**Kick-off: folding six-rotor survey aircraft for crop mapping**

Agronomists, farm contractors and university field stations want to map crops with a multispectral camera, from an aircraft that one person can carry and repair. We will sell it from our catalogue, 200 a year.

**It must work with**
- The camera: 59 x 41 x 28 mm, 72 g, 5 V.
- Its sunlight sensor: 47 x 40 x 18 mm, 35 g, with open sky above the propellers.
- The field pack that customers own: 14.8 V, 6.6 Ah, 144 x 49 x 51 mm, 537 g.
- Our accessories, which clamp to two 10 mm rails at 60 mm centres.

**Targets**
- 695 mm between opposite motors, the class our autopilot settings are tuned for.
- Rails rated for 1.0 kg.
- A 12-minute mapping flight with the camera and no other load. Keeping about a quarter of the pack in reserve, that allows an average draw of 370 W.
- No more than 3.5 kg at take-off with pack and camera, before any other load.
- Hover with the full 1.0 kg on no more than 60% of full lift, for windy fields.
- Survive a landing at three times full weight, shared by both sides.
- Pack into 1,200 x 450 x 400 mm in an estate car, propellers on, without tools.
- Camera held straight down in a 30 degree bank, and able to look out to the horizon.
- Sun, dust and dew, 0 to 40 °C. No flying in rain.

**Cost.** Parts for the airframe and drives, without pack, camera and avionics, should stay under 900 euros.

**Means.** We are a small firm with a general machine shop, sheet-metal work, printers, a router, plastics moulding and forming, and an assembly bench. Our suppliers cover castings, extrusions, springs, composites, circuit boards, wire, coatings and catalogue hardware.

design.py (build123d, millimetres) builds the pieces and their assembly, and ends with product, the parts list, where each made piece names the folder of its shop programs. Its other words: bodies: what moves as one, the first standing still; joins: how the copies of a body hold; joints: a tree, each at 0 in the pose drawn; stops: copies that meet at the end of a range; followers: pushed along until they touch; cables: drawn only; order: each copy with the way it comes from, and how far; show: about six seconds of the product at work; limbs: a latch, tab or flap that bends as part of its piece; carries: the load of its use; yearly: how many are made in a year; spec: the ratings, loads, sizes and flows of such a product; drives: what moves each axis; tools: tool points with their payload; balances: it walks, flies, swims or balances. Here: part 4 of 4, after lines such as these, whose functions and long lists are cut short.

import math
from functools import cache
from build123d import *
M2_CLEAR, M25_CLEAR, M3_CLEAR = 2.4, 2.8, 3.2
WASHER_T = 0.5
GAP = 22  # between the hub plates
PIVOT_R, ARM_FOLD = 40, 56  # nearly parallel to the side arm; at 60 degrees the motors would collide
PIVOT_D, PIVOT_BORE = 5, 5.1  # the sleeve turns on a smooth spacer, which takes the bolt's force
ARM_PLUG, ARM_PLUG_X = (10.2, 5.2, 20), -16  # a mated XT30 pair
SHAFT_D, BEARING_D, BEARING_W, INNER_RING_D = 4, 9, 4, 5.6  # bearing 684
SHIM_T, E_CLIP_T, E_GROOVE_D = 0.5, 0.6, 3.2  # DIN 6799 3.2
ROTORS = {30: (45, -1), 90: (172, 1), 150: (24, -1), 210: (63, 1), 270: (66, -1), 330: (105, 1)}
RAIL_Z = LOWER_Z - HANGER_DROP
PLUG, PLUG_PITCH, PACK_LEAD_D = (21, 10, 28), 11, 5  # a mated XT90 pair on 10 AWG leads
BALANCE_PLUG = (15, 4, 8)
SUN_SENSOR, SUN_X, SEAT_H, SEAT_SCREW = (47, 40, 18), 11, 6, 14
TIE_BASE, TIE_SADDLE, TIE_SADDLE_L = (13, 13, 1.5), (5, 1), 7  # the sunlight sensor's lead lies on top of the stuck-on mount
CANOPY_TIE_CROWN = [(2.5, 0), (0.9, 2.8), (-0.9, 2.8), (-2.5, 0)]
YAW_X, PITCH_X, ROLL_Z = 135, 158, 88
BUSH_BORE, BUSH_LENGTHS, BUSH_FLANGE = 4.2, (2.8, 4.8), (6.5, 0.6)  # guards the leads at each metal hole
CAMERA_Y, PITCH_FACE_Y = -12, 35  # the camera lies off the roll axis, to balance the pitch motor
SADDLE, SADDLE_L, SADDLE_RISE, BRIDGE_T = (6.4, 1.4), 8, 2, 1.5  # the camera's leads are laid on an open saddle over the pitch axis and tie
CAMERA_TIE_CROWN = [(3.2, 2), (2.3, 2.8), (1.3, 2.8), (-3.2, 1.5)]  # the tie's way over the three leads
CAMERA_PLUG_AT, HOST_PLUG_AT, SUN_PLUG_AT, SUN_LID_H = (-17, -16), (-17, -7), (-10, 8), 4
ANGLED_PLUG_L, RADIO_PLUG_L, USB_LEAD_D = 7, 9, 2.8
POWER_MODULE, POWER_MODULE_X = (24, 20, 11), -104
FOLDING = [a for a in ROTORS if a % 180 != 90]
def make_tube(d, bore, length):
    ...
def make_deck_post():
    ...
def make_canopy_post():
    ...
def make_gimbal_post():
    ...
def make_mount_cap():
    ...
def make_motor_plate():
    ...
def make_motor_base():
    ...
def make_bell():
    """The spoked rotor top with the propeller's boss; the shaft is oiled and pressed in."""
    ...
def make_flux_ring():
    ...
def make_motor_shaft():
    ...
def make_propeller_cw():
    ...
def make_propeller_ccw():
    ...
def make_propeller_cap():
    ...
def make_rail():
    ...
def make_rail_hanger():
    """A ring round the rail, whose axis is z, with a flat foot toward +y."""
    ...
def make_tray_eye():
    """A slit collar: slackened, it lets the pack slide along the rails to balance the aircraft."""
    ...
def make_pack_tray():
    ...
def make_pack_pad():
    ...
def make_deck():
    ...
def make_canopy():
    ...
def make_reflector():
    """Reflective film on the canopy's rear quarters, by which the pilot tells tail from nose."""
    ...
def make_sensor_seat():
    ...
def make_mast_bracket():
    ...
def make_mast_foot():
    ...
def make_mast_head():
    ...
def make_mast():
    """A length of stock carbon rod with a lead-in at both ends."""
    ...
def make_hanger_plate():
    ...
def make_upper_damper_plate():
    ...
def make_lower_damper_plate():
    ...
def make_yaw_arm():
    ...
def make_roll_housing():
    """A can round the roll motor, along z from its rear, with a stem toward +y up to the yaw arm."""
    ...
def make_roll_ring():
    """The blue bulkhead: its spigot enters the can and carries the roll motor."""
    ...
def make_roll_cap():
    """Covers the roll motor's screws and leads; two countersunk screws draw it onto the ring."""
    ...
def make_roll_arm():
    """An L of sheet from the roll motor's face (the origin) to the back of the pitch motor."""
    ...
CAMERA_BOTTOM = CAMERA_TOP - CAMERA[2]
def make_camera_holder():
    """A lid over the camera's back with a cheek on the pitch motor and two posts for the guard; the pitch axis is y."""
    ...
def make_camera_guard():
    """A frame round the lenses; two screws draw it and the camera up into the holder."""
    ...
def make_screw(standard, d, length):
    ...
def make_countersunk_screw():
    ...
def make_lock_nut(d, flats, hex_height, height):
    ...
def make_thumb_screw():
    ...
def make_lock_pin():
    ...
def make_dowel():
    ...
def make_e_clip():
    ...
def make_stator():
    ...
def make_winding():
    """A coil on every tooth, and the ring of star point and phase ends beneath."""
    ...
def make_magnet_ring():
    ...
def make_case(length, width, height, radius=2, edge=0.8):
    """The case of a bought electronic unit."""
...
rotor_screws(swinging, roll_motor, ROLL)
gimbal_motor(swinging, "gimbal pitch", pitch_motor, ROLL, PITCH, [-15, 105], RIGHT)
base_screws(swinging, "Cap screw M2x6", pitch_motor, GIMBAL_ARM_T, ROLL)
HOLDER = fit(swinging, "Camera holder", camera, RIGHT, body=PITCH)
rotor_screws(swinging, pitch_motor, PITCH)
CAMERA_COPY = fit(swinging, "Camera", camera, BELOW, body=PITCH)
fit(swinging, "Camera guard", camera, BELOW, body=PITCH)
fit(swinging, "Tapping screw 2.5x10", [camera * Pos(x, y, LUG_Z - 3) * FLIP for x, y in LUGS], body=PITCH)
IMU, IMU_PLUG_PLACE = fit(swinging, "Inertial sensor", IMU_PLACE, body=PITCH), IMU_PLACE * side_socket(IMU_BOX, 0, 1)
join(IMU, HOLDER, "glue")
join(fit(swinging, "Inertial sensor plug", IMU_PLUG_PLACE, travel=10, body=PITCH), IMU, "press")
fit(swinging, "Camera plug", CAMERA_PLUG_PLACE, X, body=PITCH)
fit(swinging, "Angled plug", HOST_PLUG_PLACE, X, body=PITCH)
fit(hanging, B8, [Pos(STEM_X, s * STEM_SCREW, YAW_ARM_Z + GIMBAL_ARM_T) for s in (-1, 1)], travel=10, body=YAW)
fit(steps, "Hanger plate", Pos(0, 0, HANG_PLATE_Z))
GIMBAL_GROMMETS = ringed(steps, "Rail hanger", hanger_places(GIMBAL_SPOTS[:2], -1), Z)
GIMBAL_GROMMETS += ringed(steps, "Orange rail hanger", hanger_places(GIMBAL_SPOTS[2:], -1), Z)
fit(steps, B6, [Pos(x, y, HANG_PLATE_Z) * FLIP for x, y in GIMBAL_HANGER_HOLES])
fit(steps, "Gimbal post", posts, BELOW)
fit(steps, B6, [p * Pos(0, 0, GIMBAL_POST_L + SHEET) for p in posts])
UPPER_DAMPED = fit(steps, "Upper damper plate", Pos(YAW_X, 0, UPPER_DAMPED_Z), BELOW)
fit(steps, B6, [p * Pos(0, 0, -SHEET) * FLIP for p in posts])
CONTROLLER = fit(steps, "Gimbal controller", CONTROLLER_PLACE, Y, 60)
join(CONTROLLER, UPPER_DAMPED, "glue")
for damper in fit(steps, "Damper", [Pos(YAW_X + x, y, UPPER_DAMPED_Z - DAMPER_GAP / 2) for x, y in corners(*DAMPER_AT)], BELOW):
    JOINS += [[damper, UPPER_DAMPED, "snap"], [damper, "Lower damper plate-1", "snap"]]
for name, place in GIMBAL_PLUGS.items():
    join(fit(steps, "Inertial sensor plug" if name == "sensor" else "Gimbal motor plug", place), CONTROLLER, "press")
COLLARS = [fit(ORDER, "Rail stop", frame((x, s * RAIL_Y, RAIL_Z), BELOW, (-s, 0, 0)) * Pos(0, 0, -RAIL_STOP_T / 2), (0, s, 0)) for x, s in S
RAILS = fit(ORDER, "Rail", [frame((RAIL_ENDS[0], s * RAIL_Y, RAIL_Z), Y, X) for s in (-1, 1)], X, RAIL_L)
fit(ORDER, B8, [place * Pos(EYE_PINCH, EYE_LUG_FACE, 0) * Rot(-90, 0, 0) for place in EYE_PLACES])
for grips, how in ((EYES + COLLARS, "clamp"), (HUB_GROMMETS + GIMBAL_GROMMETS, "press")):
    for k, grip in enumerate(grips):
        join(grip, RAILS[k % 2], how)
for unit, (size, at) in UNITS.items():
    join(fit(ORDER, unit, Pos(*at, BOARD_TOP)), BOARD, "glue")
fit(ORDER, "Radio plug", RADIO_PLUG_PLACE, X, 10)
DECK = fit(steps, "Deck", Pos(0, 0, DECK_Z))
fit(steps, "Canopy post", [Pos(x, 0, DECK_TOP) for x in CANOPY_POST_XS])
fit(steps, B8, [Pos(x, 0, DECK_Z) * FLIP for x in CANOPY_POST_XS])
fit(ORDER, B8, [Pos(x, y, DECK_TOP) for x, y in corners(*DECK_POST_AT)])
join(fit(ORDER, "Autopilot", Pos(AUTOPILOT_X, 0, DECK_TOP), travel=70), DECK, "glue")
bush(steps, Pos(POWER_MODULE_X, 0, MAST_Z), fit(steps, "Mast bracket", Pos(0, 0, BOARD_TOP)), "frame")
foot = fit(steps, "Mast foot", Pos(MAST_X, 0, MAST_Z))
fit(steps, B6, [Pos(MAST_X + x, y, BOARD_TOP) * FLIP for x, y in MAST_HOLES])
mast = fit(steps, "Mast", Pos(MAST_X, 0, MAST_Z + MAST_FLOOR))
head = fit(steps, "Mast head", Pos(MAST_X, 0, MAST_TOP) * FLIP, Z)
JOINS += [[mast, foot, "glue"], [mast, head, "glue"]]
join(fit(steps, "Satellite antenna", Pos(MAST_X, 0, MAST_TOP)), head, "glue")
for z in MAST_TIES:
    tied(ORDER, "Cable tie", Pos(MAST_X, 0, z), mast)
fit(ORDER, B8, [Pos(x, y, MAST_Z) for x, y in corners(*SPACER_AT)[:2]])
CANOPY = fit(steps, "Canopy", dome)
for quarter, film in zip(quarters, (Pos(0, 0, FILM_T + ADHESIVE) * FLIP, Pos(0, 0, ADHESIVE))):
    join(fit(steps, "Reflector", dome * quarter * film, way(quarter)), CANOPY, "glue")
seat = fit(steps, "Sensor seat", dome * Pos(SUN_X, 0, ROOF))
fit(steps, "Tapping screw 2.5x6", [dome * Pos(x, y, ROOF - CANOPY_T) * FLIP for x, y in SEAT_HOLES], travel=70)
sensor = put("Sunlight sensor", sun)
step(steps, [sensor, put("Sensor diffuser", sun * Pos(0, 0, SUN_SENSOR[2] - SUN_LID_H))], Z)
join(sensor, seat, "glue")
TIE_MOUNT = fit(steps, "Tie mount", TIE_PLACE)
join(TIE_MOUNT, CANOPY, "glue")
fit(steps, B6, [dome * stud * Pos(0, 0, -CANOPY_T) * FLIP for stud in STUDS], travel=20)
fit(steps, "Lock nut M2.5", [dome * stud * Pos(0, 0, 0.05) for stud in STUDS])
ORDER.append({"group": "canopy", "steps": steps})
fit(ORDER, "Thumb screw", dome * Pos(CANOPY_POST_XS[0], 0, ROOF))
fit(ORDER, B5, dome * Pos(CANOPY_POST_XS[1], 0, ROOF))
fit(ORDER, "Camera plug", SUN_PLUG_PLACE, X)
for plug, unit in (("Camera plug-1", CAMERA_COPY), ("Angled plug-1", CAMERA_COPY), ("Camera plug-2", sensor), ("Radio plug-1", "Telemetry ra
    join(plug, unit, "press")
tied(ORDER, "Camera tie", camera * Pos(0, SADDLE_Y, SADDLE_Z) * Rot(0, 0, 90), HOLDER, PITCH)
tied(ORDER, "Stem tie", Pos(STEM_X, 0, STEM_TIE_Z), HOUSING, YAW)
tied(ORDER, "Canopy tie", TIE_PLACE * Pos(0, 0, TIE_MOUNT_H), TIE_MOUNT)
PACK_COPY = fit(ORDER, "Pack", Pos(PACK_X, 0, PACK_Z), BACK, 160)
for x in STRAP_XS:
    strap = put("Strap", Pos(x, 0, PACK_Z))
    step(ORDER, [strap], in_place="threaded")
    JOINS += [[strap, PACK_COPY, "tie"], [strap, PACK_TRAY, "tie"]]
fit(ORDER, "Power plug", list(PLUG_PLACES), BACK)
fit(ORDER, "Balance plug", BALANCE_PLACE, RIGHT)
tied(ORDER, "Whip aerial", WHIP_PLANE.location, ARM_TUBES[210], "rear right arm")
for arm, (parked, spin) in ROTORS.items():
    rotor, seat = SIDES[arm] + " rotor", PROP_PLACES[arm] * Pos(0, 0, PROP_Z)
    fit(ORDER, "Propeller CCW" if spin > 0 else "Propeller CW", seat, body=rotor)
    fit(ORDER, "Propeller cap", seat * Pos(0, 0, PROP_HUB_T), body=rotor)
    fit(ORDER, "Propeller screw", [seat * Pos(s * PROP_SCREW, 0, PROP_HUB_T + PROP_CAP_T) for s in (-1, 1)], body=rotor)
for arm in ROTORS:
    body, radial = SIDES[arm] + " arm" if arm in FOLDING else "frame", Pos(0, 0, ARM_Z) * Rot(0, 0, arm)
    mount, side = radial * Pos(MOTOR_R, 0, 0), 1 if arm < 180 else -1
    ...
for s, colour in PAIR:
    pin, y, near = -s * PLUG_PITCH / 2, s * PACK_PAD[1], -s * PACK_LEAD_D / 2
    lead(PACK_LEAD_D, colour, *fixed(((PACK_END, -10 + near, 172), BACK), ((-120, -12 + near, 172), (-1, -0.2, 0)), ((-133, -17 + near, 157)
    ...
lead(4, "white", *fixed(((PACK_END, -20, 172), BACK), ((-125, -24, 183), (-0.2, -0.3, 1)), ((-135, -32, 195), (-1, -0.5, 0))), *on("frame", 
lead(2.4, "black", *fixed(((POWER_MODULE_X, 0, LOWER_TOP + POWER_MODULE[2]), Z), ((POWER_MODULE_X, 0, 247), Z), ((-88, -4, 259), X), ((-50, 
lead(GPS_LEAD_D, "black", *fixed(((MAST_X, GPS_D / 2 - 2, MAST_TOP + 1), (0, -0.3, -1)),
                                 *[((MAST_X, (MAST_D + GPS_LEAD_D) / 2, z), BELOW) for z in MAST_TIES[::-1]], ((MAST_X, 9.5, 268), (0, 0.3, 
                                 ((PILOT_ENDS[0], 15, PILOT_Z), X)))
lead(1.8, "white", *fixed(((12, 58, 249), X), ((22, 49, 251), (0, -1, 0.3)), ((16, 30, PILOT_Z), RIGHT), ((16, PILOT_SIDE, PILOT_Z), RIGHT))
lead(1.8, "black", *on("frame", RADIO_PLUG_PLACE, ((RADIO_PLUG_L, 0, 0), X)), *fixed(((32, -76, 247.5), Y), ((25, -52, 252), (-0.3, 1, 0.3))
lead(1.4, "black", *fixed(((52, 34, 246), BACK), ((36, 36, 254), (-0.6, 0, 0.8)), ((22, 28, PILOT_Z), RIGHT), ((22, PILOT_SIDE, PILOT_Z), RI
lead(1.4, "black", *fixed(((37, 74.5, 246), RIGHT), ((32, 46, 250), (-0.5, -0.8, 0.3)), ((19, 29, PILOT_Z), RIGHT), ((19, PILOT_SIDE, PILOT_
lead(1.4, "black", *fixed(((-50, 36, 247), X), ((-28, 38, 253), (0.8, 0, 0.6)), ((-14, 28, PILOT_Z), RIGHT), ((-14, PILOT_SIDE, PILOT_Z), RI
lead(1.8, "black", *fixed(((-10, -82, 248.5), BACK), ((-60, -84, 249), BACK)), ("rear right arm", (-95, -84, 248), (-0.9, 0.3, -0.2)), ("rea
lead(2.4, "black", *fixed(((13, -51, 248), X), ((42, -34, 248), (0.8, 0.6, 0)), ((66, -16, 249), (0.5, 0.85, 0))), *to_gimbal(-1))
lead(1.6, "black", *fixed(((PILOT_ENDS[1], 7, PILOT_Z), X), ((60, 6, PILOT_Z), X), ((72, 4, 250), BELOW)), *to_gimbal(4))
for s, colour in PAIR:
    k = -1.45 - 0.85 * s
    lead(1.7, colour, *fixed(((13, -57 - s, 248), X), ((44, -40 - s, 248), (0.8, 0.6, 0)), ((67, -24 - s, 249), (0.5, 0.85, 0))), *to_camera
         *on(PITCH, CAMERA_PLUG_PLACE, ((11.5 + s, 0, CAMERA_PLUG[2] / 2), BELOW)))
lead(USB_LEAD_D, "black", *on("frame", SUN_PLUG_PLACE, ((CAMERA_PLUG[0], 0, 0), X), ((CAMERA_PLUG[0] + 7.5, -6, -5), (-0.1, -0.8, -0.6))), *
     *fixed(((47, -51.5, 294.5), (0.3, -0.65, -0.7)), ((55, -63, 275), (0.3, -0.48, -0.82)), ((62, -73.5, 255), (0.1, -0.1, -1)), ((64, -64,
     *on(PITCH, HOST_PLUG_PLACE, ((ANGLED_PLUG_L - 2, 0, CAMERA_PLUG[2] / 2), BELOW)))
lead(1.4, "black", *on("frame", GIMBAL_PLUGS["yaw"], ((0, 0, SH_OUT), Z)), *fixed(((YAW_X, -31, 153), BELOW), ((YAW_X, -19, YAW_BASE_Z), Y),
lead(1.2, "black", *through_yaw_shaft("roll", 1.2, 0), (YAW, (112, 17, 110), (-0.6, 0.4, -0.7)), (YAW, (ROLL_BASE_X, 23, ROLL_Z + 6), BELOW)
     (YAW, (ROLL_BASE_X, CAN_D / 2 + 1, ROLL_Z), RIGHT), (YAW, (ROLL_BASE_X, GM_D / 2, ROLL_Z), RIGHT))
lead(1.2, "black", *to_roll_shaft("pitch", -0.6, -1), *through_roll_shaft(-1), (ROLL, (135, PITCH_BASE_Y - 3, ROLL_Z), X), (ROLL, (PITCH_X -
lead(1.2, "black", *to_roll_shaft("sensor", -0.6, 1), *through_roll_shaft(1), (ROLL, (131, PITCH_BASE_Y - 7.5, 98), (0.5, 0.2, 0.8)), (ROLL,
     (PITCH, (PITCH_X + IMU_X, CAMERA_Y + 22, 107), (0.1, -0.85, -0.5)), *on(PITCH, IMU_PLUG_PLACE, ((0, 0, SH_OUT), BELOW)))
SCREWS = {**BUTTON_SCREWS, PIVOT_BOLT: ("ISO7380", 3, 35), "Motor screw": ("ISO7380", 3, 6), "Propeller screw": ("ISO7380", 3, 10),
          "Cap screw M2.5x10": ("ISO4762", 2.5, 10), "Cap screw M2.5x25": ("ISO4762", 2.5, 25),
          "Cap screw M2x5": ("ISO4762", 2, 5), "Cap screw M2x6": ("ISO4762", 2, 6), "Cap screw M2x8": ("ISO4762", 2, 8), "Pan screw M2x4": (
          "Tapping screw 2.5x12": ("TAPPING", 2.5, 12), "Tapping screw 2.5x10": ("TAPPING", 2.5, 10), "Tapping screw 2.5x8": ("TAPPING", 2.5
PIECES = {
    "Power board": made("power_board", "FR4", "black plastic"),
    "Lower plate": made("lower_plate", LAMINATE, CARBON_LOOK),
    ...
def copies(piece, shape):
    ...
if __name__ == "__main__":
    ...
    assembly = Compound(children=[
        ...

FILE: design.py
        *copies("Red mount cap", make_mount_cap()),  # Red mount cap
        *copies("Motor plate", make_motor_plate()),  # Motor plate
        *copies("Motor base", make_motor_base()),  # Motor base
        *copies("Bell", make_bell()),  # Bell
        *copies("Flux ring", make_flux_ring()),  # Flux ring
        *copies("Motor shaft", make_motor_shaft()),  # Motor shaft
        *copies("Propeller CW", make_propeller_cw()),  # Propeller CW
        *copies("Propeller CCW", make_propeller_ccw()),  # Propeller CCW
        *copies("Propeller cap", make_propeller_cap()),  # Propeller cap
        *copies("Rail", make_rail()),  # Rail
        *copies("Rail hanger", make_rail_hanger()),  # Rail hanger
        *copies("Orange rail hanger", make_rail_hanger()),  # Orange rail hanger
        *copies("Tray eye", make_tray_eye()),  # Tray eye
        *copies("Pack tray", make_pack_tray()),  # Pack tray
        *copies("Pack pad", make_pack_pad()),  # Pack pad
        *copies("Deck", make_deck()),  # Deck
        *copies("Deck post", make_deck_post()),  # Deck post
        *copies("Canopy post", make_canopy_post()),  # Canopy post
        *copies("Canopy", make_canopy()),  # Canopy
        *copies("Reflector", make_reflector()),  # Reflector
        *copies("Sensor seat", make_sensor_seat()),  # Sensor seat
        *copies("Mast bracket", make_mast_bracket()),  # Mast bracket
        *copies("Mast foot", make_mast_foot()),  # Mast foot
        *copies("Mast head", make_mast_head()),  # Mast head
        *copies("Mast", make_mast()),  # Mast
        *copies("Hanger plate", make_hanger_plate()),  # Hanger plate
        *copies("Gimbal post", make_gimbal_post()),  # Gimbal post
        *copies("Upper damper plate", make_upper_damper_plate()),  # Upper damper plate
        *copies("Lower damper plate", make_lower_damper_plate()),  # Lower damper plate
        *copies("Yaw arm", make_yaw_arm()),  # Yaw arm
        *copies("Roll housing", make_roll_housing()),  # Roll housing
        *copies("Roll ring", make_roll_ring()),  # Roll ring
        *copies("Roll cap", make_roll_cap()),  # Roll cap
        *copies("Roll arm", make_roll_arm()),  # Roll arm
        *copies("Camera holder", make_camera_holder()),  # Camera holder
        *copies("Camera guard", make_camera_guard()),  # Camera guard
        *copies("Pivot bush", make_tube(PIVOT_D, M3_CLEAR, GAP)),  # Pivot bush
        *copies("Rail stop", make_rail_stop()),  # Rail stop
        *copies("Stator", make_stator()),  # Stator
        *copies("Winding", make_winding()),  # Winding
        *copies("Magnet ring", make_magnet_ring()),  # Magnet ring
        *copies("Bearing outer ring", make_tube(BEARING_D, INNER_RING_D + 0.3, BEARING_W)),  # Bearing outer ring
        *copies("Bearing inner ring", make_tube(INNER_RING_D, SHAFT_D, BEARING_W)),  # Bearing inner ring
        *copies("Shim", make_tube(INNER_RING_D, SHAFT_D + 0.1, SHIM_T)),  # Shim
        *copies("E-clip", make_e_clip()),  # E-clip
        *copies("Speed controller", make_esc()),  # Speed controller
        *copies("Foam tape", make_foam_tape()),  # Foam tape
        *copies("Arm plug", make_plug(ARM_PLUG)),  # Arm plug
        *copies("Grommet", make_grommet()),  # Grommet
        *copies("Damper", make_damper()),  # Damper
        *copies("Gimbal stator", make_gimbal_stator()),  # Gimbal stator
        *copies("Gimbal rotor", make_gimbal_rotor()),  # Gimbal rotor
        *copies("Gimbal controller", make_gimbal_controller()),  # Gimbal controller
        *copies("Inertial sensor", make_inertial_sensor()),  # Inertial sensor
        *copies("Gimbal motor plug", make_sh_plug(3)),  # Gimbal motor plug
        *copies("Inertial sensor plug", make_sh_plug(4)),  # Inertial sensor plug
        *copies("Camera", make_camera()),  # Camera
        *copies("Camera plug", make_camera_plug()),  # Camera plug
        *copies("Angled plug", make_camera_plug(ANGLED_PLUG_L)),  # Angled plug
        *copies("Radio plug", make_camera_plug(RADIO_PLUG_L)),  # Radio plug
        *copies("Sunlight sensor", make_sunlight_sensor()),  # Sunlight sensor
        *copies("Sensor diffuser", make_case(*SUN_SENSOR[:2], SUN_LID_H, 5, 2)),  # Sensor diffuser
        *copies("Tie mount", make_tie_mount()),  # Tie mount
        *copies("Cable tie", make_cable_tie()),  # Cable tie
        *copies("Stem tie", make_stem_tie()),  # Stem tie
        *copies("Camera tie", make_saddle_tie(SADDLE, CAMERA_TIE_CROWN)),  # Camera tie
        *copies("Canopy tie", make_saddle_tie(TIE_SADDLE, CANOPY_TIE_CROWN)),  # Canopy tie
        *copies("Cable bush", make_cable_bush()),  # Cable bush
        *copies("Long cable bush", make_cable_bush(BUSH_LENGTHS[1])),  # Long cable bush
        *copies("Autopilot", make_autopilot()),  # Autopilot
        *copies("Receiver", make_unit("Receiver")),  # Receiver
        *copies("Regulator", make_unit("Regulator")),  # Regulator
        *copies("Telemetry radio", make_radio()),  # Telemetry radio
        *copies("Buzzer", make_unit("Buzzer")),  # Buzzer
        *copies("Arming switch", make_unit("Arming switch")),  # Arming switch
        *copies("Status lamp", make_unit("Status lamp")),  # Status lamp
        *copies("Satellite antenna", make_gps()),  # Satellite antenna
        *copies("Whip aerial", make_whip()),  # Whip aerial
        *copies("Power module", make_case(*POWER_MODULE)),  # Power module
        *copies("Pack", make_pack()),  # Pack
        *copies("Strap", make_strap()),  # Strap
        *copies("Power plug", make_plug(PLUG)),  # Power plug
        *copies("Balance plug", make_plug(BALANCE_PLUG)),  # Balance plug
        *copies("Lock pin", make_lock_pin()),  # Lock pin
        *copies("Thumb screw", make_thumb_screw()),  # Thumb screw
        *copies("Dowel", make_dowel()),  # Dowel
        *copies("Countersunk screw", make_countersunk_screw()),  # Countersunk screw
        *copies("Washer", make_tube(7, M3_CLEAR, WASHER_T)),  # Washer
        *copies("Lock nut M2.5", make_lock_nut(2.5, 5, 2, 2.75)),  # Lock nut M2.5
        *copies("Lock nut M3", make_lock_nut(3, 5.5, 2.4, 4)),  # Lock nut M3
        *copies("Button screw M2.5x5", make_screw(*SCREWS["Button screw M2.5x5"])),  # Button screw M2.5x5
        *copies("Button screw M2.5x6", make_screw(*SCREWS["Button screw M2.5x6"])),  # Button screw M2.5x6
        *copies("Button screw M2.5x8", make_screw(*SCREWS["Button screw M2.5x8"])),  # Button screw M2.5x8
        *copies("Button screw M2.5x10", make_screw(*SCREWS["Button screw M2.5x10"])),  # Button screw M2.5x10
        *copies("Button screw M2.5x14", make_screw(*SCREWS["Button screw M2.5x14"])),  # Button screw M2.5x14
        *copies("Button screw M2.5x18", make_screw(*SCREWS["Button screw M2.5x18"])),  # Button screw M2.5x18
        *copies("Pivot bolt", make_screw(*SCREWS["Pivot bolt"])),  # Pivot bolt
        *copies("Motor screw", make_screw(*SCREWS["Motor screw"])),  # Motor screw
        *copies("Propeller screw", make_screw(*SCREWS["Propeller screw"])),  # Propeller screw
        *copies("Cap screw M2.5x10", make_screw(*SCREWS["Cap screw M2.5x10"])),  # Cap screw M2.5x10
        *copies("Cap screw M2.5x25", make_screw(*SCREWS["Cap screw M2.5x25"])),  # Cap screw M2.5x25
        *copies("Cap screw M2x5", make_screw(*SCREWS["Cap screw M2x5"])),  # Cap screw M2x5
        *copies("Cap screw M2x6", make_screw(*SCREWS["Cap screw M2x6"])),  # Cap screw M2x6
        *copies("Cap screw M2x8", make_screw(*SCREWS["Cap screw M2x8"])),  # Cap screw M2x8
        *copies("Pan screw M2x4", make_screw(*SCREWS["Pan screw M2x4"])),  # Pan screw M2x4
        *copies("Tapping screw 2.5x12", make_screw(*SCREWS["Tapping screw 2.5x12"])),  # Tapping screw 2.5x12
        *copies("Tapping screw 2.5x10", make_screw(*SCREWS["Tapping screw 2.5x10"])),  # Tapping screw 2.5x10
        *copies("Tapping screw 2.5x8", make_screw(*SCREWS["Tapping screw 2.5x8"])),  # Tapping screw 2.5x8
        *copies("Tapping screw 2.5x6", make_screw(*SCREWS["Tapping screw 2.5x6"])),  # Tapping screw 2.5x6
    ])

ROTOR_NAMES = [SIDES[arm] + " rotor" for arm in ROTORS]

product = {
    "name": "Folding survey hexacopter",
    "yearly": 200,
    "pieces": PIECES,
    "bodies": BODIES,
    "joins": JOINS,
    "joints": JOINTS,
    "stops": STOPS,
    "limbs": LIMBS,
    "followers": FOLLOWERS,
    "drives": DRIVES,
    # the rails are rated for 1 kg; the gimbal has 30 g to spare beside its camera
    "tools": [{"on": RAILS[0], "at": [0, 0, RAIL_Z], "payload_kg": 1.0}, {"on": CAMERA_COPY, "at": [PITCH_X, CAMERA_Y, ROLL_Z + CAMERA_BOTTOM], "payload_kg": 0.03}],
    "carries": [{"on": RAILS, "newtons": 10}],
    "balances": True,
    "cables": CABLES,
    "order": ORDER,
    "show": [
        {"move": {**{r: 720 for r in ROTOR_NAMES}, "gimbal pitch": 90}, "seconds": 1.2, "steady": True},
        {"move": {**{r: 1620 for r in ROTOR_NAMES}, "gimbal yaw": 50, "gimbal pitch": 45, "gimbal roll": 25}, "seconds": 1.2, "steady": True},
        {"move": {**{r: 2520 for r in ROTOR_NAMES}, "gimbal yaw": -50, "gimbal pitch": 20, "gimbal roll": -25}, "seconds": 1.2, "steady": True},
        {"move": {**{r: 2880 + angle for arm in ROTORS for r, angle in along_arm(arm).items()}, "gimbal yaw": 0, "gimbal pitch": 0, "gimbal roll": 0}, "seconds": 1},
        {"move": {SIDES[arm] + " fold": ARM_FOLD for arm in FOLDING}, "seconds": 1},
        {"move": {SIDES[arm] + " fold": 0 for arm in FOLDING}, "seconds": 1},
    ],
    "spec": {"grams": 2700, "volts": 14.8, "watts": 370, "run_hours": 0.2,
             "loads": [{"on": bell, "newtons": 14, "way": [0, 0, 1]} for bell in ("Bell-1", "Bell-2")]},  # full thrust on a folding arm and on a side arm
}
